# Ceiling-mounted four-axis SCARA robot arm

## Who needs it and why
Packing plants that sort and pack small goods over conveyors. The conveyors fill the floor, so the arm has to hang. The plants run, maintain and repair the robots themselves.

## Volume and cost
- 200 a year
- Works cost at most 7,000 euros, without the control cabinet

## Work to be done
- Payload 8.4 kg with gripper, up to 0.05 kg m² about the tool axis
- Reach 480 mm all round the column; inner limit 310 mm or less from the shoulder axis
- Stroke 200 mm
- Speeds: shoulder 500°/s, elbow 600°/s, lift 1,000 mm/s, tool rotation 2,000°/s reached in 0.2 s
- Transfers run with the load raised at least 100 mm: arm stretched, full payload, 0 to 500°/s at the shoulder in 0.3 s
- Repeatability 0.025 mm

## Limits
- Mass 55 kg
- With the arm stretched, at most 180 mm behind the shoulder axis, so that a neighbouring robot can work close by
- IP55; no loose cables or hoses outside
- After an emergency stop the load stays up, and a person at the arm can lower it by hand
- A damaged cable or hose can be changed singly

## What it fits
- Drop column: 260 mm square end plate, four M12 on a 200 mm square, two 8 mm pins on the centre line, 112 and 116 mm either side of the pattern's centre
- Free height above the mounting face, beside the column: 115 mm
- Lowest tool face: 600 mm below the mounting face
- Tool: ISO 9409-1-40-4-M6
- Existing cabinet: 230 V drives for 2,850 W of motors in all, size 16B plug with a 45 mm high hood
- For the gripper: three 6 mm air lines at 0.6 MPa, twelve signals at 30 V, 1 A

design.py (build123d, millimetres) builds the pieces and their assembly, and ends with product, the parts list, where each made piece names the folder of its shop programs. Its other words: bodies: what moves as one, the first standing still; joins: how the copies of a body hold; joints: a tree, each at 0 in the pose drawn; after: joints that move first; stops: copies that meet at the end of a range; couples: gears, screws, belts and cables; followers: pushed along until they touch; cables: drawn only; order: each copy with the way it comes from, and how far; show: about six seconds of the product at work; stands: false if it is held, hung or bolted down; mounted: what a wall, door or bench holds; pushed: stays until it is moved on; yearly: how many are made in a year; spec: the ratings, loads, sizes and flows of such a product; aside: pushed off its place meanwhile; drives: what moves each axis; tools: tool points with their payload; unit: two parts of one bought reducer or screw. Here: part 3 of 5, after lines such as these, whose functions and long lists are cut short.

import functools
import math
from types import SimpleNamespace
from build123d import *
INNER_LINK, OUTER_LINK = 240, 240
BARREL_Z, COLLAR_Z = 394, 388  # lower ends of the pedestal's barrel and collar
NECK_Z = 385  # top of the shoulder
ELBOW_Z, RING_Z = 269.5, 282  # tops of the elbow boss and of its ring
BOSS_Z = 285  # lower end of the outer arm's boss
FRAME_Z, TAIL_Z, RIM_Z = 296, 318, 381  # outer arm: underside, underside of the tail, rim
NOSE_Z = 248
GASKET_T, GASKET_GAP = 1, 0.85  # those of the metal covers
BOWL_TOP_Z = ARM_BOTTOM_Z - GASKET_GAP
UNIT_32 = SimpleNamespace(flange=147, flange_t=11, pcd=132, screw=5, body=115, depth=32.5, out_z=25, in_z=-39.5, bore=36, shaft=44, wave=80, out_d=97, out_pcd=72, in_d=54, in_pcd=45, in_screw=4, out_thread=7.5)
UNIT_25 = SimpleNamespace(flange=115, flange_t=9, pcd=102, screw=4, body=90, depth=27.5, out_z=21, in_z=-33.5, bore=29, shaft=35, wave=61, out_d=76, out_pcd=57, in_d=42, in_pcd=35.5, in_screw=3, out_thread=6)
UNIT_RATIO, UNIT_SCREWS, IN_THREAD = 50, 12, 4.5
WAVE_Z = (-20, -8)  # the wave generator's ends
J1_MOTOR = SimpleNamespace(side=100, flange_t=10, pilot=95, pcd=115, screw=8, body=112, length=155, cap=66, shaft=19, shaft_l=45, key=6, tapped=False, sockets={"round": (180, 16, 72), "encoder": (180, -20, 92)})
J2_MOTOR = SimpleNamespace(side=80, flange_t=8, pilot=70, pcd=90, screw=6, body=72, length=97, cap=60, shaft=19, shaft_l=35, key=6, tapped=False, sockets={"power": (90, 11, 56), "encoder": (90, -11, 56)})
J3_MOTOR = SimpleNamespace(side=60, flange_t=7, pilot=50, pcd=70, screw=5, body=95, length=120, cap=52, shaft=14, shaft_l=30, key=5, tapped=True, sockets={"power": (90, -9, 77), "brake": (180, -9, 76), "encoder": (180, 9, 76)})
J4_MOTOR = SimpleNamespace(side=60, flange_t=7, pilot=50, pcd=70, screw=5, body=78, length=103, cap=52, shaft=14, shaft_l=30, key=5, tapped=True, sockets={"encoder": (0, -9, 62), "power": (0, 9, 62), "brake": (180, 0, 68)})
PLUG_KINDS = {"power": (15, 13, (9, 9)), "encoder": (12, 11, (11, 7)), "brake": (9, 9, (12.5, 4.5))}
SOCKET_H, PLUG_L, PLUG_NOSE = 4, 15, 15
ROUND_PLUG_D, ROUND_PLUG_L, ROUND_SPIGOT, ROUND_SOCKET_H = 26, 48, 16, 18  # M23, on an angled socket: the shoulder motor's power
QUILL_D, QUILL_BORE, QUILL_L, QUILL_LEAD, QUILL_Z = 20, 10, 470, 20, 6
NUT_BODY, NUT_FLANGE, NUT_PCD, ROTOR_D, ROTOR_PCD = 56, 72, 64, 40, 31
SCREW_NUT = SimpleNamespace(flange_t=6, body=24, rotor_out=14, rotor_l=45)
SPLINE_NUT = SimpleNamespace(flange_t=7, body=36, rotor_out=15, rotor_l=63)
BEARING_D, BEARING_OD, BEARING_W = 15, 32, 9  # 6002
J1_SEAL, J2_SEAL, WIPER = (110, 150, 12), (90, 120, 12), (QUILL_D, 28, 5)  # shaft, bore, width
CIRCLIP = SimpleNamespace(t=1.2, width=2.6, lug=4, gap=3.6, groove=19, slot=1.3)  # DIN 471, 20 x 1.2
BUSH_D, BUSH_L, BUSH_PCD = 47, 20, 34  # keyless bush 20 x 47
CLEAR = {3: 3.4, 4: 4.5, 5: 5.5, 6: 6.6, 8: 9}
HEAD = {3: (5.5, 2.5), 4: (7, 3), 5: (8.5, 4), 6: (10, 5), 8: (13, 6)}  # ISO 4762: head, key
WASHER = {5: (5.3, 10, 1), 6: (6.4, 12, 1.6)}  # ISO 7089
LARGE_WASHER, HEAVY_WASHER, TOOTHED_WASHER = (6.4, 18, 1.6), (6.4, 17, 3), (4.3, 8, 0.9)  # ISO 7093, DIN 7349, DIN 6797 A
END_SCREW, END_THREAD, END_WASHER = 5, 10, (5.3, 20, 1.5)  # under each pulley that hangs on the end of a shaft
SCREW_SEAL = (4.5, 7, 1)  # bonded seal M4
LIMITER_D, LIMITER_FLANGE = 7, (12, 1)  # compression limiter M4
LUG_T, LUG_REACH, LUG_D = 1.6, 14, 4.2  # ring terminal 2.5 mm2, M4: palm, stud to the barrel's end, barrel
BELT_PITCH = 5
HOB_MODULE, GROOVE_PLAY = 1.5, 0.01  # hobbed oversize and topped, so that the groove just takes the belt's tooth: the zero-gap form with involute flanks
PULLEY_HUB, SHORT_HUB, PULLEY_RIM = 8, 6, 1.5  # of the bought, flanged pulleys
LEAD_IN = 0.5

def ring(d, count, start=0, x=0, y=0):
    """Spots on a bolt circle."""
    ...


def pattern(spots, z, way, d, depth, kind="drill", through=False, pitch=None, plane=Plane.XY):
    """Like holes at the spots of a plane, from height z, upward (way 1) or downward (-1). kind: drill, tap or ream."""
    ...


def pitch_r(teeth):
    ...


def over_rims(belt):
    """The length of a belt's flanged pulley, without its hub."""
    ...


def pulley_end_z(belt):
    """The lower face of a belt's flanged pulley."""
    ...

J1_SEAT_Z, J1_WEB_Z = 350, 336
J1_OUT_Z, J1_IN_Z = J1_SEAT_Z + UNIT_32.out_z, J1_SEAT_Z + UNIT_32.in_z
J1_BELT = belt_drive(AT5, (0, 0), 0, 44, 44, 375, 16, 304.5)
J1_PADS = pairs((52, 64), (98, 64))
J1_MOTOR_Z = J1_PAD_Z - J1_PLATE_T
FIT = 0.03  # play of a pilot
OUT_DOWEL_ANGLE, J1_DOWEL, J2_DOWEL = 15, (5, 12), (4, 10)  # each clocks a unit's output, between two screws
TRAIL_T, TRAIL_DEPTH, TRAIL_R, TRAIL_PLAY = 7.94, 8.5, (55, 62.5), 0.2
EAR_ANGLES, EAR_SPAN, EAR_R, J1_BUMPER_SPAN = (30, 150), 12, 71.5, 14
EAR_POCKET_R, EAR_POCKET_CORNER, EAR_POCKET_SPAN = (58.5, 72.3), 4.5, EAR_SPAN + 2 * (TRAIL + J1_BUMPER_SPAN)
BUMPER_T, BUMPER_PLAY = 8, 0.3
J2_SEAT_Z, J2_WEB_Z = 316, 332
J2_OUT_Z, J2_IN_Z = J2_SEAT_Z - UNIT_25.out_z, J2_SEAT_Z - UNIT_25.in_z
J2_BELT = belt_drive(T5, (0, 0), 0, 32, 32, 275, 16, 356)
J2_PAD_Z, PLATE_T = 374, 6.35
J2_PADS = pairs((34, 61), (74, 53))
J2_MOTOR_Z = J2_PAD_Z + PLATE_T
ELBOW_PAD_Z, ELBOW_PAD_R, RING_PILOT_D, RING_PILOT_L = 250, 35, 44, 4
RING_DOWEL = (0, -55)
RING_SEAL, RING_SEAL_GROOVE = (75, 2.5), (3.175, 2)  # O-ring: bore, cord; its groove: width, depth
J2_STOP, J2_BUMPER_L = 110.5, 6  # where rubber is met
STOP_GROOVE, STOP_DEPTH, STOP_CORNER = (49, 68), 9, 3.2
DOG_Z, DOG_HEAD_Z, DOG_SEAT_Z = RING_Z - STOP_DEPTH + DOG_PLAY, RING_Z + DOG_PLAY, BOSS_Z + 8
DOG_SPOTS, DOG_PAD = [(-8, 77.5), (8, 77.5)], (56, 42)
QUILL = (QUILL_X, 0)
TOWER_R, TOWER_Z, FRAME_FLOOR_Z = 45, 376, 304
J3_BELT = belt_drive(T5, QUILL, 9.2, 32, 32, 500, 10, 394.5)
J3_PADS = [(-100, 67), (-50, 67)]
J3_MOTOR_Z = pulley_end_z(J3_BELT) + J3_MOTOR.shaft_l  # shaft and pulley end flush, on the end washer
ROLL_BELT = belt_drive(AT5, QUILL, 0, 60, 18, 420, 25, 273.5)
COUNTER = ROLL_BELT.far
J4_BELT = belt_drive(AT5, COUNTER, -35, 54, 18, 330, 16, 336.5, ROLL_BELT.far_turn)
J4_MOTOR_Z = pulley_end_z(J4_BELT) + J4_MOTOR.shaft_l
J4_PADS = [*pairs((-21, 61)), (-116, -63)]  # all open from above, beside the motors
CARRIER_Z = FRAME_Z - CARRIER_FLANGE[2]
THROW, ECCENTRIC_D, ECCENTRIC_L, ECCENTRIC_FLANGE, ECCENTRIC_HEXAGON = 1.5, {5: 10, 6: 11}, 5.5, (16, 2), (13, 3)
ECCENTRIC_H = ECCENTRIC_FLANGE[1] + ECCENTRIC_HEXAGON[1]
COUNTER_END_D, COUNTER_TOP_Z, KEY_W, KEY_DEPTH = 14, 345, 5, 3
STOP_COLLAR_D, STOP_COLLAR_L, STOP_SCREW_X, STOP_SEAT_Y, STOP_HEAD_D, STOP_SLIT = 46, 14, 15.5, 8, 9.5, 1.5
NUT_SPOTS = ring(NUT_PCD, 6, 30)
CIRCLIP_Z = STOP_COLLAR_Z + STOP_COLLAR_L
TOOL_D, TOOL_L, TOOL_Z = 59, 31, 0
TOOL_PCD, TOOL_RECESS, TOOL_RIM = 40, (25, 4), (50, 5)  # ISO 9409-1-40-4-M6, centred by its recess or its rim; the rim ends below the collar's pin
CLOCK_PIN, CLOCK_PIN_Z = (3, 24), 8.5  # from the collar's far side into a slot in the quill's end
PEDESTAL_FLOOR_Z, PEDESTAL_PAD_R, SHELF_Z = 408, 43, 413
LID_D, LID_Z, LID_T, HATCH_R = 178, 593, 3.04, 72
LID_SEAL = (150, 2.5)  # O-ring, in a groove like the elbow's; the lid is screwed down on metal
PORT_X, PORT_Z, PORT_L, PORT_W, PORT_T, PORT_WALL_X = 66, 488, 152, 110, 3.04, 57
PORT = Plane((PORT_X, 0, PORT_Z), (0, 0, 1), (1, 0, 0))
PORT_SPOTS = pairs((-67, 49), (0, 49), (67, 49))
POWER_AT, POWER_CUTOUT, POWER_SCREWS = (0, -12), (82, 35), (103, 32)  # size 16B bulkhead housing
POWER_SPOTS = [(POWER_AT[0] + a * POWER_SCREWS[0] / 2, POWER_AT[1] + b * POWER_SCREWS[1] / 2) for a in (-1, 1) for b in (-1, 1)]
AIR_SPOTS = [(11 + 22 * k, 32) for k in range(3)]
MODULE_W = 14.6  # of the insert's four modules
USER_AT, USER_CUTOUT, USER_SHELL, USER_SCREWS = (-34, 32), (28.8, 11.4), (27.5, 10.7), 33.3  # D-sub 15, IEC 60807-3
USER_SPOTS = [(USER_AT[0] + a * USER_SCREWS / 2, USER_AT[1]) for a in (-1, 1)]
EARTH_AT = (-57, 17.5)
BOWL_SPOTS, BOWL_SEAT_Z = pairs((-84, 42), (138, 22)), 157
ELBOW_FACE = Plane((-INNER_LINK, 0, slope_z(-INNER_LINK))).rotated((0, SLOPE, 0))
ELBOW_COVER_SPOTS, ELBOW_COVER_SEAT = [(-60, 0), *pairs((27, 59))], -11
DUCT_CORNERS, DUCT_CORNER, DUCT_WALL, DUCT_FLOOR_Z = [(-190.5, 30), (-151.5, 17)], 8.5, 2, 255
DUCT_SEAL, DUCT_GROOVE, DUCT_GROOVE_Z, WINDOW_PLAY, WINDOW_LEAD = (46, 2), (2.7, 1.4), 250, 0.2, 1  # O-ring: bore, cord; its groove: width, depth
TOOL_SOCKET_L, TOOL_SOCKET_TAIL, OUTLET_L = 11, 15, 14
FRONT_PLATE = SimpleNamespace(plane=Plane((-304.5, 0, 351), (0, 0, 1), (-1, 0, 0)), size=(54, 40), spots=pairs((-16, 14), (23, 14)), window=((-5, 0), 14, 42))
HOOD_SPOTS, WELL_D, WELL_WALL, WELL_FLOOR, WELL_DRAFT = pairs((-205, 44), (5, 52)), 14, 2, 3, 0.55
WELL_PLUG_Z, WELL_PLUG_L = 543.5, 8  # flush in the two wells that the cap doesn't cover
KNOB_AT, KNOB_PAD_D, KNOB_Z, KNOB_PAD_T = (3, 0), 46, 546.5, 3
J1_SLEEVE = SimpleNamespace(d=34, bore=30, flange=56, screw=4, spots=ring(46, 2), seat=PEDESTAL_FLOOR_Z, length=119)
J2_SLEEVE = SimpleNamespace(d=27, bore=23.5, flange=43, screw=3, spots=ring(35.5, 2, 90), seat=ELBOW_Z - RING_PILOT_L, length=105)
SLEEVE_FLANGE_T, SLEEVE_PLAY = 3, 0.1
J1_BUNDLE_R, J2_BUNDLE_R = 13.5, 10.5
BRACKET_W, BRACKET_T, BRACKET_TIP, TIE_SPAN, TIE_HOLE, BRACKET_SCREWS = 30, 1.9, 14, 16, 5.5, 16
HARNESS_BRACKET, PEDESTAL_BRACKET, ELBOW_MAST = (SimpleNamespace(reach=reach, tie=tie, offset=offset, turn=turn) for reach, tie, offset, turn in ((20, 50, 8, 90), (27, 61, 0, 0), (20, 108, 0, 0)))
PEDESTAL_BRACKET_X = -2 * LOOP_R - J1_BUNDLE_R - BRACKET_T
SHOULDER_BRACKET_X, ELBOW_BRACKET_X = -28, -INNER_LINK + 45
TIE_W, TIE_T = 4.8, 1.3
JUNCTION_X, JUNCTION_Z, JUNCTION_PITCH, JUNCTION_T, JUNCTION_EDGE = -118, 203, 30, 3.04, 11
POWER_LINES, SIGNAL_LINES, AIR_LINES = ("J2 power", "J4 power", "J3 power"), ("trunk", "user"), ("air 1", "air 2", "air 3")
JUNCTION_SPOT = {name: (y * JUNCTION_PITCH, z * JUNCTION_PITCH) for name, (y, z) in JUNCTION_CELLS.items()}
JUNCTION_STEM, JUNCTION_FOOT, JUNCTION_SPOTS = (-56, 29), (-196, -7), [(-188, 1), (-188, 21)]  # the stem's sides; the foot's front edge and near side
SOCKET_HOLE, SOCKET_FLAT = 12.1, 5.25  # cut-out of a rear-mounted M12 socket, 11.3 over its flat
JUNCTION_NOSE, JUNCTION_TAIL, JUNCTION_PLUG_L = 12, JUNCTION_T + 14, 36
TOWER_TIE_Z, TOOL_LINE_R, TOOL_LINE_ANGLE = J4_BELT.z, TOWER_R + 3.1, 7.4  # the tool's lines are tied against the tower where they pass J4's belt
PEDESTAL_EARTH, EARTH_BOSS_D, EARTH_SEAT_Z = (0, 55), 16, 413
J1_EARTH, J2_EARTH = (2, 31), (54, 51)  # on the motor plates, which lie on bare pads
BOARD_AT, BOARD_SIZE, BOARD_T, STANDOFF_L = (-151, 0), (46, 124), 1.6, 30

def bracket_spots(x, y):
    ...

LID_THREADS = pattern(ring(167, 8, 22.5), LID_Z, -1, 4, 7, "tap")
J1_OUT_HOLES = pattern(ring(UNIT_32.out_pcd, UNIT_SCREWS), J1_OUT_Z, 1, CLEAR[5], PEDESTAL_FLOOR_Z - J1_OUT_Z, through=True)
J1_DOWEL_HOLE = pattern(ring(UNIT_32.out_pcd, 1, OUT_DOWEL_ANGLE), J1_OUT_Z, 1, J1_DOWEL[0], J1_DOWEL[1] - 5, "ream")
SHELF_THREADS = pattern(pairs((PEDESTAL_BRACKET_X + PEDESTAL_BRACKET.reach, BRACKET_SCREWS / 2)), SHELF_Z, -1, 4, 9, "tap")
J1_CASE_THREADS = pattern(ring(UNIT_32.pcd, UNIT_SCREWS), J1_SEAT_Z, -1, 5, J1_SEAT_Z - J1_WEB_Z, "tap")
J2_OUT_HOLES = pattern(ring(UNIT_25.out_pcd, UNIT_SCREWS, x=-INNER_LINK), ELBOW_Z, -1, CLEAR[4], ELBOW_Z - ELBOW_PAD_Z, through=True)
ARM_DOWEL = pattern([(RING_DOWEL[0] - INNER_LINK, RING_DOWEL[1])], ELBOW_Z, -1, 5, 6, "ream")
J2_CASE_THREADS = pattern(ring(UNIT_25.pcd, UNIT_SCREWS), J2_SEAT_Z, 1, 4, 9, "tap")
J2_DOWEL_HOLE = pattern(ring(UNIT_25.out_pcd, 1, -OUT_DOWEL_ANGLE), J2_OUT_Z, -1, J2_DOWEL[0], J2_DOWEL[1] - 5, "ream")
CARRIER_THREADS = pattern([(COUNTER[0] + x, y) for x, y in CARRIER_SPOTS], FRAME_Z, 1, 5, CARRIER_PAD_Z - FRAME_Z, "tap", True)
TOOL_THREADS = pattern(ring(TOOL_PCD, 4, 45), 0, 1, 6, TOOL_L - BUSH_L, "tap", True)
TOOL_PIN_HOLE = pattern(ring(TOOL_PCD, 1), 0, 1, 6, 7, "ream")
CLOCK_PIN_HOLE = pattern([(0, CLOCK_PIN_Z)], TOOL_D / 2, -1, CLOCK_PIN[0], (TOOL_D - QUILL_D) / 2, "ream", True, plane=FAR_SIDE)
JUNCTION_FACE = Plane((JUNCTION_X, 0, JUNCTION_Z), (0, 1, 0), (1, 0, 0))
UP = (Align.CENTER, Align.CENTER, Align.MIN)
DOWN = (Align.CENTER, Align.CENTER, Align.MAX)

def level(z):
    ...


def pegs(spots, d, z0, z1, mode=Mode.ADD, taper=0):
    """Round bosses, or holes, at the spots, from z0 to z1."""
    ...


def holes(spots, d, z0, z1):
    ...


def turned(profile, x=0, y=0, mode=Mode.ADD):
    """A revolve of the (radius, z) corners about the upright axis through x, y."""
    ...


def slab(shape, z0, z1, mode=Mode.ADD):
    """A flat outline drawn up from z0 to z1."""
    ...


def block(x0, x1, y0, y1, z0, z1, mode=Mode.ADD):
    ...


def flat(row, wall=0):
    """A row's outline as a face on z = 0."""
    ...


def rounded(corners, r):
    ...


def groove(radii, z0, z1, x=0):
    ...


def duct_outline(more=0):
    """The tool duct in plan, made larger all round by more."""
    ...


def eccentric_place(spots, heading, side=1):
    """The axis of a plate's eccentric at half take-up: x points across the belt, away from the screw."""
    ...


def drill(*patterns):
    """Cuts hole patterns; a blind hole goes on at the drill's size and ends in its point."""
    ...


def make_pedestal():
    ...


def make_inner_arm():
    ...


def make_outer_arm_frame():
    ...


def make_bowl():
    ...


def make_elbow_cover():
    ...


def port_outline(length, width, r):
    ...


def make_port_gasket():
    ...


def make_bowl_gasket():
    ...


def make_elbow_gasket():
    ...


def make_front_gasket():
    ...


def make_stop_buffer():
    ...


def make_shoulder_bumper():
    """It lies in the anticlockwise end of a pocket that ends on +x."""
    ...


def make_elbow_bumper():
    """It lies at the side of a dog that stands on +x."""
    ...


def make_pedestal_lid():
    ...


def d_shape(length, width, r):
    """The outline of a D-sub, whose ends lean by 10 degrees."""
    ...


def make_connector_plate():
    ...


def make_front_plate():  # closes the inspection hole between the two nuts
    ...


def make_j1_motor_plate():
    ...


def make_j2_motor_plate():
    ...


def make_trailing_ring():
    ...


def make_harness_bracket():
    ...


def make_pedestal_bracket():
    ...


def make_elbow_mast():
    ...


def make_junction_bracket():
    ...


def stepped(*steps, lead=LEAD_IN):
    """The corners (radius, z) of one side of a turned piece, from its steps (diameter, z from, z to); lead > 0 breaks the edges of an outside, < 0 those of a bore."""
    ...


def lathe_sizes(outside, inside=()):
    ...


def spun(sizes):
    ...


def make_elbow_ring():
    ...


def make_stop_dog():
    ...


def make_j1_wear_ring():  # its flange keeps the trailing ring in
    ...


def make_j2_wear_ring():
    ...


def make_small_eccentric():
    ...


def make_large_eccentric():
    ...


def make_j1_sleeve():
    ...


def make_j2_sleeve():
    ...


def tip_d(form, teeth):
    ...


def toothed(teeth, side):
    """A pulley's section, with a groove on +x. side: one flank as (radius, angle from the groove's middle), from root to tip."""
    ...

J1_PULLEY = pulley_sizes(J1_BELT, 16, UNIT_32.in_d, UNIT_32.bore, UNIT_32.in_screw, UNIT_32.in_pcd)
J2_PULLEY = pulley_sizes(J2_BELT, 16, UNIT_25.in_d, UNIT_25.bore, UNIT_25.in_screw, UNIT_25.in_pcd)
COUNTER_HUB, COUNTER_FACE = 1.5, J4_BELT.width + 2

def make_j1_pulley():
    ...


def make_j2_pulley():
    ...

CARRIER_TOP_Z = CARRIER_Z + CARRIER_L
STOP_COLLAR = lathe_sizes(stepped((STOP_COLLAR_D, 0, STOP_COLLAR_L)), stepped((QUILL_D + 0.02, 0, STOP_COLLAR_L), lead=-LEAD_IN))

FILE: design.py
STOP_SCREW_PLANE = Plane((STOP_SCREW_X, 0, STOP_COLLAR_L / 2), (1, 0, 0), (0, 1, 0))
STOP_HOLES = [pattern([(0, 0)], STOP_SEAT_Y, -1, CLEAR[5], STOP_SEAT_Y - 0.5, through=True, plane=STOP_SCREW_PLANE), pattern([(0, 0)], 0, -1, 5, 20, "tap", True, plane=STOP_SCREW_PLANE)]


def make_stop_collar():
    with BuildPart() as part:
        spun(STOP_COLLAR)
        block(0, STOP_COLLAR_D, -STOP_SLIT / 2, STOP_SLIT / 2, 0, STOP_COLLAR_L, Mode.SUBTRACT)
        block(STOP_SCREW_X - STOP_HEAD_D / 2, STOP_COLLAR_D, STOP_SEAT_Y, STOP_COLLAR_D, 0, STOP_COLLAR_L, Mode.SUBTRACT)
        drill(*STOP_HOLES)
    return part.part


TOOL_COLLAR = lathe_sizes(stepped((TOOL_RIM[0], 0, TOOL_RIM[1]), (TOOL_D, TOOL_RIM[1], TOOL_L), lead=1),
                          stepped((TOOL_RECESS[0] + 0.01, 0, TOOL_RECESS[1]), (14, TOOL_RECESS[1], QUILL_Z - TOOL_Z), (QUILL_D + FIT, QUILL_Z - TOOL_Z, TOOL_L - BUSH_L), (BUSH_D, TOOL_L - BUSH_L, TOOL_L), lead=-LEAD_IN))


def make_tool_collar():
    with BuildPart() as part:
        spun(TOOL_COLLAR)
        drill(TOOL_THREADS, TOOL_PIN_HOLE, CLOCK_PIN_HOLE)
    return part.part


# ---------------------------------------------------------------- bought parts
def hexagon(across, z0, z1, mode=Mode.ADD, turn=0):
    return slab(Wire.make_polygon(ring(across / math.cos(math.pi / 6), 6, turn)), z0, z1, mode)


def shank(d, length):
    return [(0, -length), (d / 2 - 0.1 * d, -length), (d / 2, 0.1 * d - length), (d / 2, 0)]


@functools.cache
def make_cap_screw(d, length):  # ISO 4762
    head, key = HEAD[d]
    with BuildPart() as part:
        turned([*shank(d, length), (head / 2, 0), (head / 2, 0.9 * d), (head / 2 - 0.1 * d, d), (0, d)])
        hexagon(key, 0.45 * d, d, Mode.SUBTRACT)
    return part.part


@functools.cache
def make_button_screw(d, length):  # ISO 7380
    with BuildPart() as part:
        turned([*shank(d, length), (0.95 * d, 0), (0.95 * d, 0.1 * d), (0.75 * d, 0.36 * d), (0.4 * d, 0.55 * d), (0, 0.55 * d)])
        hexagon(d / 2 + 0.5, 0.15 * d, d, Mode.SUBTRACT)
    return part.part


def make_set_screw():  # ISO 4026 M4 x 6
    with BuildPart() as part:
        turned([*shank(4, 6), (0, 0)])
        hexagon(2, -2.5, 0, Mode.SUBTRACT)
    return part.part


@functools.cache
def make_tube(bore, d, length):  # washers, inserts and bearing rings
    with BuildPart() as part:
        turned([(bore / 2, 0), (d / 2, 0), (d / 2, length), (bore / 2, length)])
    return part.part


def make_toothed_washer():
    bore, d, t = TOOTHED_WASHER
    with BuildPart() as part:
        with BuildSketch():
            Circle(d / 2)
            Circle(bore / 2, mode=Mode.SUBTRACT)
            with PolarLocations(d / 2, 8):
                Rectangle(1.6, 1.2, mode=Mode.SUBTRACT)
        extrude(amount=t)
    return part.part


def make_lug():  # the wire leaves along x
    with BuildPart() as part:
        with BuildSketch():
            Circle(4)
            Rectangle(LUG_REACH - 6, LUG_D - 0.4, align=(Align.MIN, Align.CENTER))
            Circle(TOOTHED_WASHER[0] / 2, mode=Mode.SUBTRACT)
        extrude(amount=LUG_T)
        with BuildSketch(Plane.YZ.offset(LUG_REACH)):
            with Locations((0, LUG_D / 2)):
                Circle(LUG_D / 2)
        extrude(amount=-7)
    return part.part


def make_nut():  # ISO 4032 M4
    with BuildPart() as part:
        hexagon(7, 0, 3.2)
        holes([(0, 0)], 4, 0, 3.2)
    return part.part


def make_dowel(d, length):
    with BuildPart() as part:
        spun(lathe_sizes(stepped((d, 0, length))))
    return part.part


def make_o_ring(bore, cord):
    with BuildPart() as part:
        Torus((bore + cord) / 2, cord / 2)
    return part.part


def make_duct_seal():  # an O-ring, as it lies in its groove
    path = duct_outline((WINDOW_PLAY - DUCT_GROOVE[1]) / 2)
    with BuildPart() as part:
        add(Solid.sweep(Face(Wire.make_circle(DUCT_SEAL[1] / 2, Plane(path @ 0, z_dir=path % 0))), path))
    return part.part


def make_quill_plug():  # its head's seat on z = 0
    with BuildPart() as part:
        turned([(0, -8), (QUILL_BORE / 2 - 0.5, -8), (QUILL_BORE / 2 + 0.3, -6), (QUILL_BORE / 2 + 0.3, 0), (7, 0), (7, 2), (0, 2)])
    return part.part


def make_circlip():
    inner, across = CIRCLIP.groove / 2, (CIRCLIP.gap + CIRCLIP.lug) / 2
    with BuildPart() as part:
        with BuildSketch():
            with Locations((0, 0.2 * CIRCLIP.width)):
                Circle(inner + 0.8 * CIRCLIP.width)
            with Locations((0, -0.6 * inner)):
                Rectangle(CIRCLIP.gap + 2 * CIRCLIP.lug, inner + CIRCLIP.lug, align=(Align.CENTER, Align.MAX))
            Circle(inner + CIRCLIP.lug, mode=Mode.INTERSECT)
            Circle(inner, mode=Mode.SUBTRACT)
            Rectangle(CIRCLIP.gap, 2 * inner, align=(Align.CENTER, Align.MAX), mode=Mode.SUBTRACT)
            with Locations(*[(side * across, -math.sqrt((inner + CIRCLIP.lug / 2) ** 2 - across ** 2)) for side in (-1, 1)]):
                Circle(1, mode=Mode.SUBTRACT)
        extrude(amount=CIRCLIP.t)
    return part.part


def make_limiter():  # it stands on the frame, and takes the screw's force past the plastic
    with BuildPart() as part:
        spun(lathe_sizes(stepped((LIMITER_D, 0, WELL_FLOOR), (LIMITER_FLANGE[0], WELL_FLOOR, WELL_FLOOR + LIMITER_FLANGE[1]), lead=0), stepped((CLEAR[4], 0, WELL_FLOOR + LIMITER_FLANGE[1]), lead=0)))
    return part.part


def make_well_plug():  # its top on z = 0
    r = WELL_D / 2 + (WELL_PLUG_Z - TOWER_Z - WELL_FLOOR) * math.tan(math.radians(WELL_DRAFT))
    with BuildPart() as part:
        turned([(0, -2), (r - 2, -2), (r - 2, -WELL_PLUG_L), (r - 0.5, -WELL_PLUG_L), (r + 0.2, -WELL_PLUG_L + 2), (r + 0.2, 0), (0, 0)])
    return part.part


def make_jack_post():  # M3 below, 4-40 UNC for the plug's screw above
    with BuildPart() as part:
        hexagon(4.75, 0, 5, turn=30)
        turned([*shank(3, 6), (0, 0)])
        holes([(0, 0)], 2.84, 1, 5)
    return part.part


def make_key(length):  # DIN 6885 A
    with BuildPart() as part:
        with BuildSketch():
            SlotOverall(length, KEY_W)
        extrude(amount=KEY_W)
        chamfer(part.faces().sort_by(Axis.Z)[0].edges() + part.faces().sort_by(Axis.Z)[-1].edges(), 0.3)
    return part.part


def make_standoff():  # M3, male and female
    with BuildPart() as part:
        Cylinder(0.59 * 5.5, STANDOFF_L, align=UP)
        chamfer(part.edges().filter_by(GeomType.CIRCLE), 0.44)
        hexagon(5.5, 0, STANDOFF_L, Mode.INTERSECT, 30)
        turned([(0, -6), (1.2, -6), (1.5, -5.7), (1.5, -0.75), (1.175, -0.75), (1.175, 0), (0, 0)])
        holes([(0, 0)], 3, STANDOFF_L - 6, STANDOFF_L)
    return part.part


def make_seal(shaft, bore, width):  # air side on z = 0
    r, outer = shaft / 2, bore / 2
    with BuildPart() as part:
        turned([(r + 0.8, 0), (outer, 0), (outer, width), (outer - 1.5, width), (outer - 1.5, 1.6), (r + 2.5, 1.6), (r + 2.5, 0.75 * width), (r + 0.8, 0.75 * width), (r - 0.1, 0.55 * width), (r + 0.8, 0.3 * width)])
    return part.part


def make_reducer_case(u):
    top = u.out_z - 4
    with BuildPart() as part:
        turned([*stepped((u.body, -u.depth, 0), (u.flange, 0, u.flange_t), (u.body - 0.5, u.flange_t, top)), (u.out_d / 2 + 0.3, top), (u.out_d / 2 + 0.3, 2), (u.shaft / 2 + 0.3, 2), (u.shaft / 2 + 0.3, -u.depth)])
        holes([(0, 0)], u.wave + 0.6, WAVE_Z[0] - 0.05, WAVE_Z[1] + 0.05)
        holes(ring(u.pcd, UNIT_SCREWS), CLEAR[u.screw], 0, u.flange_t)
    return part.part


def make_reducer_output(u):
    with BuildPart() as part:
        spun(lathe_sizes(stepped((u.out_d, 2.3, u.out_z)), stepped((u.shaft + 0.6, 2.3, u.out_z), lead=0)))
        holes(ring(u.out_pcd, UNIT_SCREWS), u.screw, u.out_z - u.out_thread, u.out_z)
        holes(ring(u.out_pcd, 1, OUT_DOWEL_ANGLE), u.screw + 0.02, u.out_z - 6, u.out_z)
    return part.part


def make_reducer_input(u):
    with BuildPart() as part:
        spun(lathe_sizes(stepped((u.in_d, u.in_z, -u.depth - 0.3), (u.shaft, -u.depth - 0.3, u.out_z + 1), lead=0.3), stepped((u.bore, u.in_z, u.out_z + 1), lead=0)))
        spun(lathe_sizes(stepped((u.wave, *WAVE_Z)), stepped((u.bore, *WAVE_Z), lead=0)))
        holes(ring(u.in_pcd, 6), u.in_screw, u.in_z, u.in_z + IN_THREAD)
    return part.part


def socket_place(m, kind):
    """On the face of a motor's socket, z outward; x along the shaft, but for the round socket, which opens toward the encoder."""
    side, offset, depth = m.sockets[kind]
    if kind == "round":
        return Rot(0, 0, side) * Plane((m.side / 2 + ROUND_SOCKET_H, offset, -depth - ROUND_PLUG_D / 2), (-1, 0, 0), (0, 0, -1)).location
    return Rot(0, 0, side) * Plane((m.side / 2 + SOCKET_H, offset, -depth), (0, 0, 1), (1, 0, 0)).location


def make_motor(m):
    corners = ring(m.pcd, 4, 45)
    with BuildPart() as part:
        slab(port_outline(m.side, m.side, m.side / 25), -m.flange_t, 0)
        with BuildSketch(level(-m.body)):
            add(port_outline(m.side, m.side, 1))
            with Locations(*[(x * 1.25, y * 1.25) for x, y in corners]):
                RectangleRounded(*[2 * (0.25 * corners[0][0] + HEAD[m.screw][0] / 2 + 0.8)] * 2, HEAD[m.screw][0] / 2, mode=Mode.SUBTRACT)
        extrude(amount=m.body - m.flange_t)
        spun(lathe_sizes(stepped((m.cap, -m.length, -m.body), lead=2)))  # encoder
        spun(lathe_sizes(stepped((m.pilot, -1, 3))))
        holes([(0, 0)], m.shaft + 0.2, -m.body + 10, 3)
        holes([(0, 0)], m.shaft + 16, 1, 3)  # recess of the shaft's seal
        holes(corners, CLEAR[m.screw], -m.flange_t, 0)
        for kind in m.sockets:
            with Locations(socket_place(m, kind)):
                if kind == "round":
                    Cylinder(ROUND_PLUG_D / 2, ROUND_PLUG_D, align=DOWN)
                    Box(ROUND_SOCKET_H, ROUND_PLUG_D - 2, ROUND_PLUG_D, align=(Align.MIN, Align.CENTER, Align.MAX))
                    Cylinder(ROUND_SPIGOT / 2, 6, align=DOWN, mode=Mode.SUBTRACT)
                else:
                    Box(PLUG_L, PLUG_KINDS[kind][0], SOCKET_H, align=DOWN)
                    Box(*PLUG_KINDS[kind][2], 6, align=DOWN, mode=Mode.SUBTRACT)
    return part.part


def make_motor_shaft(m):  # with its key
    with BuildPart() as part:
        spun(lathe_sizes(stepped((m.shaft, -m.body + 10.2, m.shaft_l))))
        block(0, m.shaft / 2 + m.key / 2 - 0.5, -m.key / 2, m.key / 2, m.shaft_l - 24, m.shaft_l - 2)
        if m.tapped:
            holes([(0, 0)], END_SCREW, m.shaft_l - END_THREAD, m.shaft_l)
    return part.part


@functools.cache
def make_motor_plug(kind):  # angled; the cable leaves along x
    width, high, spigot = PLUG_KINDS[kind]
    with BuildPart() as part:
        Box(PLUG_L, width, high, align=UP)
        chamfer(part.edges().group_by(Axis.Z)[-1], 1.5)
        Box(spigot[0] + 0.04, spigot[1] + 0.04, 5.5, align=DOWN)
        with BuildSketch(Plane.YZ):
            with Locations((0, high / 2)):
                Circle(high / 2 - 1.5)
        extrude(amount=PLUG_NOSE)
    return part.part


def make_round_plug():  # straight; the cable leaves along z
    with BuildPart() as part:
        spun(lathe_sizes(stepped((ROUND_SPIGOT, -5.5, 0), (ROUND_PLUG_D, 0, 18), (22, 18, 38), (16, 38, ROUND_PLUG_L))))
    return part.part


def make_junction_socket():  # M12, moulded to its lead and put in from behind; the bracket's front on z = 0
    with BuildPart() as part:
        spun(lathe_sizes(stepped((10, -JUNCTION_TAIL, -JUNCTION_T - 1), (12, -JUNCTION_T - 1, JUNCTION_NOSE), lead=0.4)))
        block(SOCKET_FLAT - 0.05, 7, -7, 7, -JUNCTION_T, JUNCTION_NOSE, Mode.SUBTRACT)
        hexagon(14, -JUNCTION_T - 3, -JUNCTION_T)
        holes([(0, 0)], 8.4, 4, JUNCTION_NOSE)
    return part.part


def make_panel_nut(d, across, t):
    with BuildPart() as part:
        hexagon(across, 0, t)
        holes([(0, 0)], d, 0, t)
    return part.part


def make_line_plug(length):  # slim enough to pass the sleeves: its coupling nut's mouth on z = 0
    with BuildPart() as part:
        spun(lathe_sizes(stepped((15, 0, length / 2), (12, length / 2, length))))
        holes([(0, 0)], 12, 0, 8)
    return part.part


def make_flanged_pulley(p):
    """With zero-gap grooves. Its belt's middle on z = 0, keyway on +x; a hub lies below, with its set screw on +y."""
    form, teeth, rim = p.belt.form, p.belt.far_teeth, over_rims(p.belt) / 2
    (root, end, high), tip, half = form.tooth, tip_d(form, teeth) / 2, rim - PULLEY_RIM
    with BuildPart() as part:
        slab(toothed(teeth, [(tip - high * k, (root + (end - root) * k + GROOVE_PLAY) / 2 / pitch_r(teeth)) for k in (1.25, 0)]), -half, half)
        for z in (-rim, half):
            pegs([(0, 0)], 2 * tip + 4, z, z + PULLEY_RIM)
        if p.hub:
            pegs([(0, 0)], p.bore + 12, -rim - p.hub, -rim)
            with Locations(set_screw_place(p)):
                Cylinder(2, 16, mode=Mode.SUBTRACT)
        with BuildSketch(level(-rim - p.hub)):
            Circle(p.bore / 2 + 0.01)
            Rectangle(p.bore / 2 + p.key / 2 - 0.2, p.key, align=(Align.MIN, Align.CENTER))
        extrude(amount=2 * rim + p.hub, mode=Mode.SUBTRACT)
    return part.part


def set_screw_place(p):
    return Plane((0, p.bore / 2 + 6, -(over_rims(p.belt) + p.hub) / 2), z_dir=(0, 1, 0)).location


def make_belt(b):
    r1, r2, a, run = pitch_r(b.teeth), pitch_r(b.far_teeth), b.a, b.c * math.cos(b.a)
    round_far = r2 * (math.pi - 2 * a)

    def along(s, h):
        """The point s along the pitch line, clockwise from the top of the plain pulley, and h outside it."""
        s %= b.length
        if s < run:
            return (r1 + h) * math.sin(a) + s * math.cos(a), (r1 + h) * math.cos(a) - s * math.sin(a)
        if s < run + round_far:
            t = math.pi / 2 - a - (s - run) / r2
            return b.c + (r2 + h) * math.cos(t), (r2 + h) * math.sin(t)
        s -= run + round_far
        if s < run:
            return b.c + (r2 + h) * math.sin(a) - s * math.cos(a), -(r2 + h) * math.cos(a) - s * math.sin(a)
        t = a - math.pi / 2 - (s - run) / r1
        return (r1 + h) * math.cos(t), (r1 + h) * math.sin(t)

    root, tip, high = b.form.tooth
    inside = [along(b.first + k * BELT_PITCH + u, -b.form.land - h) for k in range(b.length // BELT_PITCH) for u, h in ((-root / 2, 0), (-tip / 2, high), (tip / 2, high), (root / 2, 0))]
    p = [along(s, b.form.back) for s in (0, run, run + round_far / 2, run + round_far, 2 * run + round_far, (2 * run + round_far + b.length) / 2)]
    back = Wire([Edge.make_line(p[0], p[1]), Edge.make_three_point_arc(*p[1:4]), Edge.make_line(p[3], p[4]), Edge.make_three_point_arc(p[4], p[5], p[0])])
    with BuildPart() as part:
        slab(Face(back, [Wire.make_polygon(inside)]), -b.width / 2, b.width / 2)
    return part.part


def make_quill():
    r, turns = QUILL_D / 2, 23  # the grooves run out at the top, where the nuts go on
    helix = Edge.make_helix(QUILL_LEAD, QUILL_LEAD, r + 0.7)
    race = Solid.sweep(Face(Wire.make_circle(1.6, Plane(helix @ 0, z_dir=helix % 0))), helix, is_frenet=True)
    with BuildPart() as part:
        spun(lathe_sizes(stepped((QUILL_D, 0, QUILL_L)), stepped((QUILL_BORE, 0, QUILL_L), lead=0)))
        add([race.moved(Pos(0, 0, 27 + k * QUILL_LEAD) * Rot(0, 0, 180)) for k in range(turns)], mode=Mode.SUBTRACT)
        holes(ring(QUILL_D + 1.8, 4, 45), 2.8, 26, QUILL_L)  # spline grooves
        # the ends come machined to order: a slot for the tool collar's pin, a groove for the stop collar's circlip
        block(-(CLOCK_PIN[0] + FIT) / 2, (CLOCK_PIN[0] + FIT) / 2, 0, r, 0, CLOCK_PIN_Z + CLOCK_PIN[0] / 2 + 0.5 - QUILL_Z, Mode.SUBTRACT)
        groove((CIRCLIP.groove / 2, r + 1), CIRCLIP_Z + CIRCLIP.t - CIRCLIP.slot - QUILL_Z, CIRCLIP_Z + CIRCLIP.t - QUILL_Z)
    return part.part


def make_nut_ring(nut):
    """The flanged outer ring of a nut's support bearing: seat on z = 0, flange above."""
    with BuildPart() as part:
        spun(lathe_sizes(stepped((NUT_BODY, -nut.body, 0), (NUT_FLANGE, 0, nut.flange_t)), stepped((ROTOR_D + 0.2, -nut.body, -16), (ROTOR_D + 6.2, -16, -4), (ROTOR_D + 0.2, -4, nut.flange_t), lead=0)))
        holes(NUT_SPOTS, CLEAR[4], 0, nut.flange_t)
    return part.part


def make_nut_rotor(nut):
    low = nut.rotor_out - nut.rotor_l
    with BuildPart() as part:
        spun(lathe_sizes(stepped((ROTOR_D, low, -15.9), (ROTOR_D + 6, -15.9, -4.1), (ROTOR_D, -4.1, nut.rotor_out), lead=0.3), stepped((QUILL_D + 0.1, low, nut.rotor_out), lead=0)))
        holes(ring(ROTOR_PCD, 6), 4, nut.rotor_out - 10, nut.rotor_out)
    return part.part


def make_keyless_bush():  # with its eight screws
    with BuildPart() as part:
        spun(lathe_sizes(stepped((BUSH_D, 0, BUSH_L)), stepped((QUILL_D, 0, BUSH_L), lead=0)))
        pegs(ring(BUSH_PCD + 2, 8), 10, BUSH_L, BUSH_L + 6)
        with BuildSketch(level(BUSH_L + 3)):
            with PolarLocations(BUSH_PCD / 2 + 1, 8):
                RegularPolygon(2.5, 6, major_radius=False)
        extrude(amount=3, mode=Mode.SUBTRACT)
    return part.part


LEVER_X, LEVER_Z, POWER_W, POWER_H = 23, 18, 43, 24


def make_power_connector():  # housing and insert
    with BuildPart() as part:
        slab(port_outline(113, POWER_W, 4), 0, 6)
        slab(port_outline(93, POWER_W, 6), 6, POWER_H)
        slab(port_outline(76, 28, 2), -14, 37)
        with BuildSketch(level(37)):
            for k, (d, across, along) in enumerate(((4, 1, 4), (2.5, 2, 3), (2.5, 2, 3), (1.2, 3, 8))):  # the modules: 40 A, twice 16 A, signals
                with Locations(((k - 1.5) * MODULE_W, 0)):
                    with GridLocations(12 / across, 24 / along, across, along):
                        Circle(d / 2)
        extrude(amount=-8, mode=Mode.SUBTRACT)
        with BuildSketch(Plane.XZ):
            with Locations((-LEVER_X, LEVER_Z), (LEVER_X, LEVER_Z)):
                Circle(2.5)
        extrude(amount=POWER_W / 2 + 3, both=True)
        holes([(x - POWER_AT[0], y - POWER_AT[1]) for x, y in POWER_SPOTS], CLEAR[4], 0, 6)
    return part.part


def make_connector_seal():
    with BuildPart() as part:
        slab(port_outline(86, 38, 5), POWER_H, POWER_H + 5)
        slab(port_outline(76, 28, 2), POWER_H, POWER_H + 5, Mode.SUBTRACT)
    return part.part


def make_connector_lever():
    roller_z, half = LEVER_Z + 23, POWER_W / 2 + 0.3
    with BuildPart() as part:
        with BuildSketch(Plane.XZ):
            Polygon((20, 13), (28, 12), (43, 25), (52, 25), (53, 32), (58, 32), (58, 36.5), (43, 38), (26, 46.5), (21, 36), (27, 33), (27, 28), (21, 23), align=None)
            with Locations((LEVER_X, LEVER_Z), (LEVER_X, roller_z)):
                Circle(6.5)
            with Locations((LEVER_X, LEVER_Z)):
                Circle(2.55, mode=Mode.SUBTRACT)
        extrude(amount=half + 1.5, both=True)
        block(0, 55.5, -half, half, 0, 60, Mode.SUBTRACT)
        block(56, 65, -half + 3, half - 3, 34, 37)  # thumb tab
        with BuildSketch(Plane.XZ.offset(half - 3)):  # rollers that catch the hood's pins
            with Locations((LEVER_X, roller_z)):
                Circle(3)
        rollers = extrude(amount=5.5)
        mirror(rollers, Plane.XZ)
    return part.part


def make_user_socket():  # D-sub 15
    with BuildPart() as part:
        slab(port_outline(39.2, 12.5, 1.5), 0, 1)
        slab(rounded([(-12.7, -4), (12.7, -4), (11.3, 4), (-11.3, 4)], 2), 1, 7)
        slab(d_shape(*USER_SHELL, 3), -9, 0)
        holes([(2.74 * (k - 3.5), -1.4) for k in range(8)] + [(2.74 * (k - 3), 1.4) for k in range(7)], 1.2, 3, 7)
        holes([(-USER_SCREWS / 2, 0), (USER_SCREWS / 2, 0)], 3.1, 0, 1)
    return part.part


def make_air_inlet():  # push-in bulkhead union, M12 x 1, for 6 mm tubes
    with BuildPart() as part:
        spun(lathe_sizes(stepped((10, -17, -10), (12, -10, 11), (8, 11, 14), (12, 14, 18), lead=0.4), stepped((6, -17, -4), (4, -4, 4), (6, 4, 18), lead=0)))
        hexagon(14, 0, 5)
        holes([(0, 0)], 4, 0, 5)
    return part.part


def make_air_outlet():  # bulkhead, M10 x 1: an M5 port outside, push-in for a 6 mm tube inside
    with BuildPart() as part:
        hexagon(12, 0, 4.5, turn=30)
        spun(lathe_sizes(stepped((8.6, -OUTLET_L, -9), (10, -9, 1), lead=0.4)))
        holes([(0, 0)], 4.2, -OUTLET_L, 4.5)
        holes([(0, 0)], 6, -OUTLET_L, -4)
    return part.part


def make_tool_socket():  # push-pull, M16 x 1, moulded to its lead and put in from behind; its flange's seat on z = 0
    front = DUCT_FLOOR_Z - NOSE_Z + TOOL_SOCKET_L
    with BuildPart() as part:
        spun(lathe_sizes(stepped((10, -TOOL_SOCKET_TAIL, -1), (16, -1, front))))
        hexagon(19, -3, 0, turn=30)
        holes([(0, 0)], 13, front - 6, front)
        holes([*ring(9, 10), *ring(3, 2)], 1.2, front - 10, front - 6)
    return part.part


def make_ring_nut():  # round, with two flats
    with BuildPart() as part:
        spun(lathe_sizes(stepped((23, 0, TOOL_SOCKET_L)), stepped((16, 0, TOOL_SOCKET_L), lead=0)))
        block(-12, 12, -10.5, 10.5, 0, TOOL_SOCKET_L, Mode.INTERSECT)
    return part.part


def make_knob():  # lit push button, M22 x 1
    with BuildPart() as part:
        turned([(0, -28), (9, -28), (9, -16), (11, -16), (11, 0), (15.5, 0), (15.5, 6), (14.5, 7), (12, 16), (10, 18.5), (0, 18.5)])
    return part.part


def make_cable_tie(r):
    """Round the bundle and through two holes of a bracket, whose face is y = 0."""
    def loop(t):
        return rounded([(-TIE_SPAN / 2 - t + 0.6, BRACKET_T + t), (-TIE_SPAN / 2 - t + 0.6, -t / 2), (TIE_SPAN / 2 + t - 0.6, -t / 2), (TIE_SPAN / 2 + t - 0.6, BRACKET_T + t)], 0.2 + t / 2)

    with BuildPart() as part:
        with BuildSketch(level(-TIE_W / 2)):
            for t, mode in ((TIE_T, Mode.ADD), (0, Mode.SUBTRACT)):
                add(loop(t), mode=mode)
                with Locations((0, -r)):
                    Circle(r + t, mode=mode)
                add(Face(Wire.make_polygon([(-TIE_SPAN / 2 - t + 0.6, 0.5), (-TIE_SPAN / 2 - t + 0.6, -r), (TIE_SPAN / 2 + t - 0.6, -r), (TIE_SPAN / 2 + t - 0.6, 0.5)])), mode=mode)
        extrude(amount=TIE_W)
        block(-4, 4, BRACKET_T + 1, BRACKET_T + 6, -3.9, 3.9)
    return part.part


def make_tower_tie():
    """Round the tower and the four lines that lie against its back."""
    row = (0, (-TOWER_R, TOWER_R, TOWER_R), (TOOL_LINE_R + 3.5, 30, 30))
    with BuildPart() as part:
        slab(flat(row, -TIE_T), -TIE_W / 2, TIE_W / 2)
        block(-4, 4, -TOWER_R - 6, -TOWER_R - 1, -3.9, 3.9)
        slab(flat(row), -4, 4, Mode.SUBTRACT)
    return part.part


# ---------------------------------------------------------------- places
FLIP = Rot(180, 0, 0)
OUTER = Pos(-INNER_LINK, 0, 0)  # the outer arm's origin, on the elbow's axis
ON_QUILL = OUTER * Pos(*QUILL)
PORT_FACE = PORT.offset(GASKET_GAP + PORT_T).location
ELBOW_COVER_AT = ELBOW_FACE.offset(-GASKET_GAP).location
SQUEEZE = (GASKET_T - GASKET_GAP) / 2
J1_UNIT, J2_UNIT = Pos(0, 0, J1_SEAT_Z), OUTER * Pos(0, 0, J2_SEAT_Z) * FLIP
SCREW_NUT_AT, SPLINE_NUT_AT = ON_QUILL * Pos(0, 0, TOWER_Z), ON_QUILL * Pos(0, 0, FRAME_Z) * FLIP
J1_PULLEY_AT, J2_PULLEY_AT = Pos(0, 0, J1_IN_Z) * FLIP, OUTER * Pos(0, 0, J2_IN_Z)
LIFT_PULLEY_AT, ROLL_PULLEY_AT = SCREW_NUT_AT * Pos(0, 0, SCREW_NUT.rotor_out), SPLINE_NUT_AT * Pos(0, 0, SPLINE_NUT.rotor_out)
COUNTER_AT = OUTER * Pos(*COUNTER) * Rot(0, 0, ROLL_BELT.far_turn)
COUNTER_WASHER_Z = CARRIER_TOP_Z + COUNTER_HUB + COUNTER_FACE
BEARING_LEVELS = (CARRIER_Z, CARRIER_TOP_Z - BEARING_W)

J1_MOTOR_AT = Pos(*J1_BELT.far, J1_MOTOR_Z)
J2_MOTOR_AT, J3_MOTOR_AT, J4_MOTOR_AT = (OUTER * Pos(*belt.far, z) * FLIP for belt, z in ((J2_BELT, J2_MOTOR_Z), (J3_BELT, J3_MOTOR_Z), (J4_BELT, J4_MOTOR_Z)))
J1_SHAFT_AT = J1_MOTOR_AT * Rot(0, 0, J1_BELT.far_turn)
J2_SHAFT_AT, J3_SHAFT_AT, J4_SHAFT_AT = (at * Rot(0, 0, -belt.far_turn) for at, belt in ((J2_MOTOR_AT, J2_BELT), (J3_MOTOR_AT, J3_BELT), (J4_MOTOR_AT, J4_BELT)))


def drive_pulley(belt, bore, key, hub, hub_up=True, arm=OUTER):
    return SimpleNamespace(at=arm * Pos(*belt.far, belt.z) * Rot(0, 0, belt.far_turn) * Rot(180 * hub_up, 0, 0), belt=belt, bore=bore, key=key, hub=hub)


def belt_place(belt, arm=OUTER):
    return arm * Pos(*belt.at, belt.z) * Rot(0, 0, belt.heading)


# The flanged pulleys of the motors, each with its hub toward its motor, and the countershaft's, which has none
MOTOR_PULLEYS = [drive_pulley(J1_BELT, J1_MOTOR.shaft, J1_MOTOR.key, PULLEY_HUB, False, Pos()), drive_pulley(J2_BELT, J2_MOTOR.shaft, J2_MOTOR.key, PULLEY_HUB),
                 drive_pulley(J3_BELT, J3_MOTOR.shaft, J3_MOTOR.key, PULLEY_HUB), drive_pulley(J4_BELT, J4_MOTOR.shaft, J4_MOTOR.key, SHORT_HUB)]
PINION = drive_pulley(ROLL_BELT, COUNTER_END_D, KEY_W, 0)
# The three that link the hanging load to the brakes rest on a washer, which is screwed to the shaft's end.
SHAFT_ENDS = [OUTER * Pos(*belt.far, pulley_end_z(belt)) * FLIP for belt in (J3_BELT, J4_BELT, ROLL_BELT)]
PLUGS = {name: SimpleNamespace(at=at * socket_place(motor, kind) * Rot(0, 0, turn), kind=kind) for name, at, motor, kind, turn in (
    ("J1 power", J1_MOTOR_AT, J1_MOTOR, "round", 0), ("J1 encoder", J1_MOTOR_AT, J1_MOTOR, "encoder", 180), ("J2 power", J2_MOTOR_AT, J2_MOTOR, "power", 180), ("J2 encoder", J2_MOTOR_AT, J2_MOTOR, "encoder", 180),
    ("J3 power", J3_MOTOR_AT, J3_MOTOR, "power", 180), ("J3 encoder", J3_MOTOR_AT, J3_MOTOR, "encoder", 0), ("J3 brake", J3_MOTOR_AT, J3_MOTOR, "brake", 0),
    ("J4 power", J4_MOTOR_AT, J4_MOTOR, "power", 180), ("J4 encoder", J4_MOTOR_AT, J4_MOTOR, "encoder", 180), ("J4 brake", J4_MOTOR_AT, J4_MOTOR, "brake", 180))}
PEDESTAL_BRACKET_AT = Pos(PEDESTAL_BRACKET_X, 0, SHELF_Z) * Rot(0, 0, -90)
BRACKETS = [Pos(SHOULDER_BRACKET_X, J1_BUNDLE_R, J1_MOTOR_Z) * Rot(0, 180, 0), Pos(ELBOW_BRACKET_X, -J2_BUNDLE_R, ELBOW_PAD_Z) * FLIP]
MAST_AT = OUTER * Pos(0, J2_BUNDLE_R, J2_MOTOR_Z)
TIES = [PEDESTAL_BRACKET_AT * Pos(0, BRACKET_T, PEDESTAL_BRACKET.tie) * Rot(0, 0, 180), *(at * Pos(HARNESS_BRACKET.offset, 0, HARNESS_BRACKET.tie) * Rot(0, 90, 0) for at in BRACKETS), MAST_AT * Pos(0, 0, ELBOW_MAST.tie)]
JUNCTION = {name: JUNCTION_FACE.location * Pos(*spot) for name, spot in JUNCTION_SPOT.items()}
JUNCTION_PLUG_AT = Pos(0, 0, JUNCTION_NOSE - 8)
# The eccentrics of the shoulder's and the lift's belts, and those of the elbow's, the roll's and J4's
LARGE_ECCENTRICS = [Pos(0, 0, J1_MOTOR_Z) * eccentric_place(J1_PADS, J1_BELT.heading) * FLIP, OUTER * Pos(0, 0, J3_MOTOR_Z) * eccentric_place(J3_PADS, J3_BELT.heading, -1)]
SMALL_ECCENTRICS = [OUTER * Pos(0, 0, z) * eccentric_place(spots, belt.heading) * over for spots, belt, z, over in (
    (J2_PADS, J2_BELT, J2_MOTOR_Z, Pos()), (CARRIER_THREADS.spots, ROLL_BELT, CARRIER_Z, FLIP), (J4_PADS, J4_BELT, J4_MOTOR_Z, Pos()))]
ON_ECCENTRIC = Pos(-THROW, 0, ECCENTRIC_H)
SHOULDER_BUMPERS = [Pos(0, 0, COLLAR_Z + TRAIL_DEPTH - BUMPER_T) * Rot(0, 0, angle + side * EAR_POCKET_SPAN / 2) * over
                    for angle in EAR_ANGLES for side, over in ((-1, Pos(0, 0, BUMPER_T) * FLIP), (1, Pos()))]
ELBOW_BUMPERS = [OUTER * Pos(0, 0, RING_Z - STOP_DEPTH) * Rot(0, 0, 90 + side * J2_STOP) * over for side, over in ((1, Pos()), (-1, Pos(0, 0, BUMPER_T) * FLIP))]
J2_SLEEVE_AT = OUTER * Pos(0, 0, J2_SLEEVE.seat) * FLIP
# Earth points of the connector plate, pedestal, inner arm and outer arm: the seat, and where each of its lugs points
EARTHS = [(PORT_FACE * Pos(*EARTH_AT, -PORT_T) * FLIP, (0, 90)), (Pos(*PEDESTAL_EARTH, EARTH_SEAT_Z), (0, 180)), (Pos(*J1_EARTH, J1_MOTOR_Z) * FLIP, (-115, -60)), (OUTER * Pos(*J2_EARTH, J2_MOTOR_Z), (180,))]
LUGS = [at * Pos(0, 0, TOOTHED_WASHER[2] + k * LUG_T) * Rot(0, 0, turn) for at, turns in EARTHS for k, turn in enumerate(turns)]
EARTH_HEADS = [at * Pos(0, 0, TOOTHED_WASHER[2] + len(turns) * LUG_T) for at, turns in EARTHS]
KNOB = OUTER * Pos(*KNOB_AT, KNOB_Z)


def each(place, spots, z, part, up=False):
    """Copies at the spots of a place; screws point down, or up."""
    return [place * Pos(x, y, z) * Rot(180 * up, 0, 0) * part for x, y in spots]


def plug_places(kind):
    return [plug.at for plug in PLUGS.values() if plug.kind == kind]


def motor_screws(at, m, length):
    return each(at, ring(m.pcd, 4, 45), -m.flange_t, make_cap_screw(m.screw, length), True)


if __name__ == "__main__":
    here = Pos()
    washer_5, washer_6 = make_tube(*WASHER[5]), make_tube(*WASHER[6])
    lever, set_screw, harness_bracket, toothed_washer, lug = make_connector_lever(), make_set_screw(), make_harness_bracket(), make_toothed_washer(), make_lug()
    shoulder_tie, elbow_tie, screw_seal = make_cable_tie(J1_BUNDLE_R), make_cable_tie(J2_BUNDLE_R), make_tube(*SCREW_SEAL)
    shoulder_bumper, elbow_bumper, stop_buffer, small_eccentric, large_eccentric = make_shoulder_bumper(), make_elbow_bumper(), make_stop_buffer(), make_small_eccentric(), make_large_eccentric()
    air_union, junction_socket, junction_nut, junction_plug = make_air_inlet(), make_junction_socket(), make_panel_nut(12, 17, 3), make_line_plug(JUNCTION_PLUG_L)
    assembly = Compound(children=[
        # pedestal
        here * make_pedestal(),  # Pedestal-1
        Pos(0, 0, LID_Z - RING_SEAL_GROOVE[1] / 2) * make_o_ring(*LID_SEAL),  # Lid O-ring-1
        Pos(0, 0, LID_Z) * make_pedestal_lid(),  # Pedestal lid-1
        *each(here, LID_THREADS.spots, LID_Z + LID_T, make_button_screw(4, 8)),  # Lid screw
        PORT.offset(-SQUEEZE).location * make_port_gasket(),  # Port gasket-1
        PORT.offset(GASKET_GAP).location * make_connector_plate(),  # Connector plate-1
        *each(PORT_FACE, PORT_SPOTS, 0, make_cap_screw(4, 12)),  # Connector plate screw
        PORT_FACE * Pos(*POWER_AT) * make_power_connector(),  # Power connector-1
        PORT_FACE * Pos(*POWER_AT) * make_connector_seal(),  # Connector seal-1
        *[PORT_FACE * Pos(*POWER_AT) * Rot(0, 0, turn) * lever for turn in (0, 180)],  # Connector lever
        *each(PORT_FACE, POWER_SPOTS, 6, make_button_screw(4, 10)),  # Connector screw
        *each(PORT_FACE, AIR_SPOTS, 0, make_air_inlet()),  # Air inlet
        PORT_FACE * Pos(*USER_AT) * make_user_socket(),  # User socket-1
        *each(PORT_FACE, USER_SPOTS, 1, make_jack_post()),  # User socket screw
        Pos(0, 0, J1_SLEEVE.seat) * make_j1_sleeve(),  # J1 sleeve-1
        *each(here, J1_SLEEVE.spots, J1_SLEEVE.seat + SLEEVE_FLANGE_T, make_cap_screw(4, 12)),  # J1 sleeve screw
        PEDESTAL_BRACKET_AT * make_pedestal_bracket(),  # Pedestal bracket-1
        *each(here, SHELF_THREADS.spots, SHELF_Z + BRACKET_T, make_cap_screw(4, 8)),  # Pedestal bracket screw
        # shoulder
        *[at * shoulder_bumper for at in SHOULDER_BUMPERS],  # Shoulder bumper
        Pos(0, 0, COLLAR_Z + 0.05) * make_trailing_ring(),  # Trailing ring-1
        Pos(0, 0, COLLAR_Z) * FLIP * make_j1_wear_ring(),  # J1 wear ring-1
        Pos(*J1_DOWEL_HOLE.spots[0], J1_OUT_Z + J1_DOWEL_HOLE.depth - J1_DOWEL[1]) * make_dowel(*J1_DOWEL),  # J1 output dowel-1
        J1_UNIT * make_reducer_output(UNIT_32),  # J1 reducer output-1
        J1_UNIT * make_reducer_case(UNIT_32),  # J1 reducer case-1
        J1_UNIT * make_reducer_input(UNIT_32),  # J1 reducer input-1
        *each(here, J1_OUT_HOLES.spots, PEDESTAL_FLOOR_Z, make_cap_screw(5, 40)),  # J1 output screw
        *each(J1_UNIT, J1_CASE_THREADS.spots, UNIT_32.flange_t, make_cap_screw(5, 20)),  # J1 case screw
        Pos(0, 0, NECK_Z) * FLIP * make_seal(*J1_SEAL),  # J1 seal-1
        J1_PULLEY_AT * make_j1_pulley(),  # J1 pulley-1
        *each(J1_PULLEY_AT, J1_PULLEY.holes[0].spots, J1_PULLEY.web, make_cap_screw(4, 20)),  # J1 pulley screw
        belt_place(J1_BELT, here) * make_belt(J1_BELT),  # J1 belt-1
        J1_MOTOR_AT * make_motor(J1_MOTOR),  # J1 motor-1
        J1_SHAFT_AT * make_motor_shaft(J1_MOTOR),  # J1 motor shaft-1
        MOTOR_PULLEYS[0].at * make_flanged_pulley(MOTOR_PULLEYS[0]),  # J1 motor pulley-1
        *motor_screws(J1_MOTOR_AT, J1_MOTOR, 20),  # J1 motor screw
        Pos(0, 0, J1_MOTOR_Z) * make_j1_motor_plate(),  # J1 motor plate-1
        *each(here, J1_PADS[1:], J1_MOTOR_Z, washer_6, True),  # J1 plate washer
        *each(here, J1_PADS[1:], J1_MOTOR_Z - WASHER[6][2], make_cap_screw(6, 20), True),  # J1 plate screw
        # inner arm
        here * make_inner_arm(),  # Inner arm-1
        Pos(0, 0, BOWL_TOP_Z - SQUEEZE) * make_bowl_gasket(),  # Bowl gasket-1
        here * make_bowl(),  # Bowl-1
        *each(here, BOWL_SPOTS, BOWL_SEAT_Z, make_cap_screw(4, 20), True),  # Bowl screw
        ELBOW_COVER_AT * Pos(0, 0, -SQUEEZE) * make_elbow_gasket(),  # Elbow gasket-1
        ELBOW_COVER_AT * make_elbow_cover(),  # Elbow cover-1
        *each(ELBOW_COVER_AT, ELBOW_COVER_SPOTS, ELBOW_COVER_SEAT, make_cap_screw(4, 20), True),  # Elbow cover screw
        *[at * harness_bracket for at in BRACKETS],  # Harness bracket
        MAST_AT * make_elbow_mast(),  # Elbow mast-1
        *[screw for at in (*BRACKETS, MAST_AT) for screw in each(at, bracket_spots(0, HARNESS_BRACKET.reach), BRACKET_T, make_cap_screw(4, 8))],  # Bracket screw
        here * make_junction_bracket(),  # Junction bracket-1
        *each(here, JUNCTION_SPOTS, ELBOW_PAD_Z - JUNCTION_T, make_cap_screw(4, 8), True),  # Junction screw
        *[JUNCTION[name] * junction_socket for name in POWER_LINES],  # Junction power socket
        *[JUNCTION[name] * JUNCTION_PLUG_AT * junction_plug for name in POWER_LINES],  # Junction power plug
        *[JUNCTION[name] * junction_socket for name in SIGNAL_LINES],  # Junction signal socket
        *[JUNCTION[name] * JUNCTION_PLUG_AT * junction_plug for name in SIGNAL_LINES],  # Junction signal plug
        *[JUNCTION[name] * junction_nut for name in POWER_LINES + SIGNAL_LINES],  # Junction nut
        *[JUNCTION[name] * air_union for name in AIR_LINES],  # Air union
        # elbow
        OUTER * make_elbow_ring(),  # Elbow ring-1
        OUTER * Pos(0, 0, RING_Z) * make_j2_wear_ring(),  # J2 wear ring-1
        *[at * elbow_bumper for at in ELBOW_BUMPERS],  # Elbow bumper
        OUTER * Pos(*J2_DOWEL_HOLE.spots[0], J2_OUT_Z - J2_DOWEL_HOLE.depth) * make_dowel(*J2_DOWEL),  # J2 output dowel-1
        OUTER * Pos(*RING_DOWEL, ELBOW_Z - ARM_DOWEL.depth) * make_dowel(5, 16),  # Ring dowel-1
        OUTER * Pos(0, 0, ELBOW_Z - RING_SEAL_GROOVE[1] / 2) * make_o_ring(*RING_SEAL),  # Elbow O-ring-1
        J2_SLEEVE_AT * make_j2_sleeve(),  # J2 sleeve-1
        *each(J2_SLEEVE_AT, J2_SLEEVE.spots, SLEEVE_FLANGE_T, make_cap_screw(3, 8)),  # J2 sleeve screw
        J2_UNIT * make_reducer_output(UNIT_25),  # J2 reducer output-1
        J2_UNIT * make_reducer_case(UNIT_25),  # J2 reducer case-1
        J2_UNIT * make_reducer_input(UNIT_25),  # J2 reducer input-1
        *each(here, J2_OUT_HOLES.spots, ELBOW_PAD_Z, make_cap_screw(4, 50), True),  # J2 output screw
        *each(J2_UNIT, J2_CASE_THREADS.spots, UNIT_25.flange_t, make_cap_screw(4, 16)),  # J2 case screw
        OUTER * Pos(0, 0, BOSS_Z) * make_seal(*J2_SEAL),  # J2 seal-1
        OUTER * make_stop_dog(),  # Stop dog-1
        *each(OUTER, DOG_SPOTS, DOG_HEAD_Z, make_cap_screw(6, 25), True),  # Stop dog screw
        J2_PULLEY_AT * make_j2_pulley(),  # J2 pulley-1
        *each(J2_PULLEY_AT, J2_PULLEY.holes[0].spots, J2_PULLEY.web, make_cap_screw(3, 20)),  # J2 pulley screw
        belt_place(J2_BELT) * make_belt(J2_BELT),  # J2 belt-1
        J2_MOTOR_AT * make_motor(J2_MOTOR),  # J2 motor-1
        J2_SHAFT_AT * make_motor_shaft(J2_MOTOR),  # J2 motor shaft-1
        MOTOR_PULLEYS[1].at * make_flanged_pulley(MOTOR_PULLEYS[1]),  # J2 motor pulley-1
        *motor_screws(J2_MOTOR_AT, J2_MOTOR, 16),  # J2 motor screw
        OUTER * Pos(0, 0, J2_PAD_Z) * make_j2_motor_plate(),  # J2 motor plate-1
        *each(OUTER, J2_PADS[1:], J2_MOTOR_Z, washer_5),  # J2 plate washer
        *each(OUTER, J2_PADS[1:], J2_MOTOR_Z + WASHER[5][2], make_cap_screw(5, 16)),  # J2 plate screw
        # outer arm
        OUTER * make_outer_arm_frame(),  # Outer arm frame-1
        OUTER * FRONT_PLATE.plane.offset(-SQUEEZE).location * make_front_gasket(),  # Front gasket-1
        OUTER * FRONT_PLATE.plane.offset(GASKET_GAP).location * make_front_plate(),  # Front plate-1
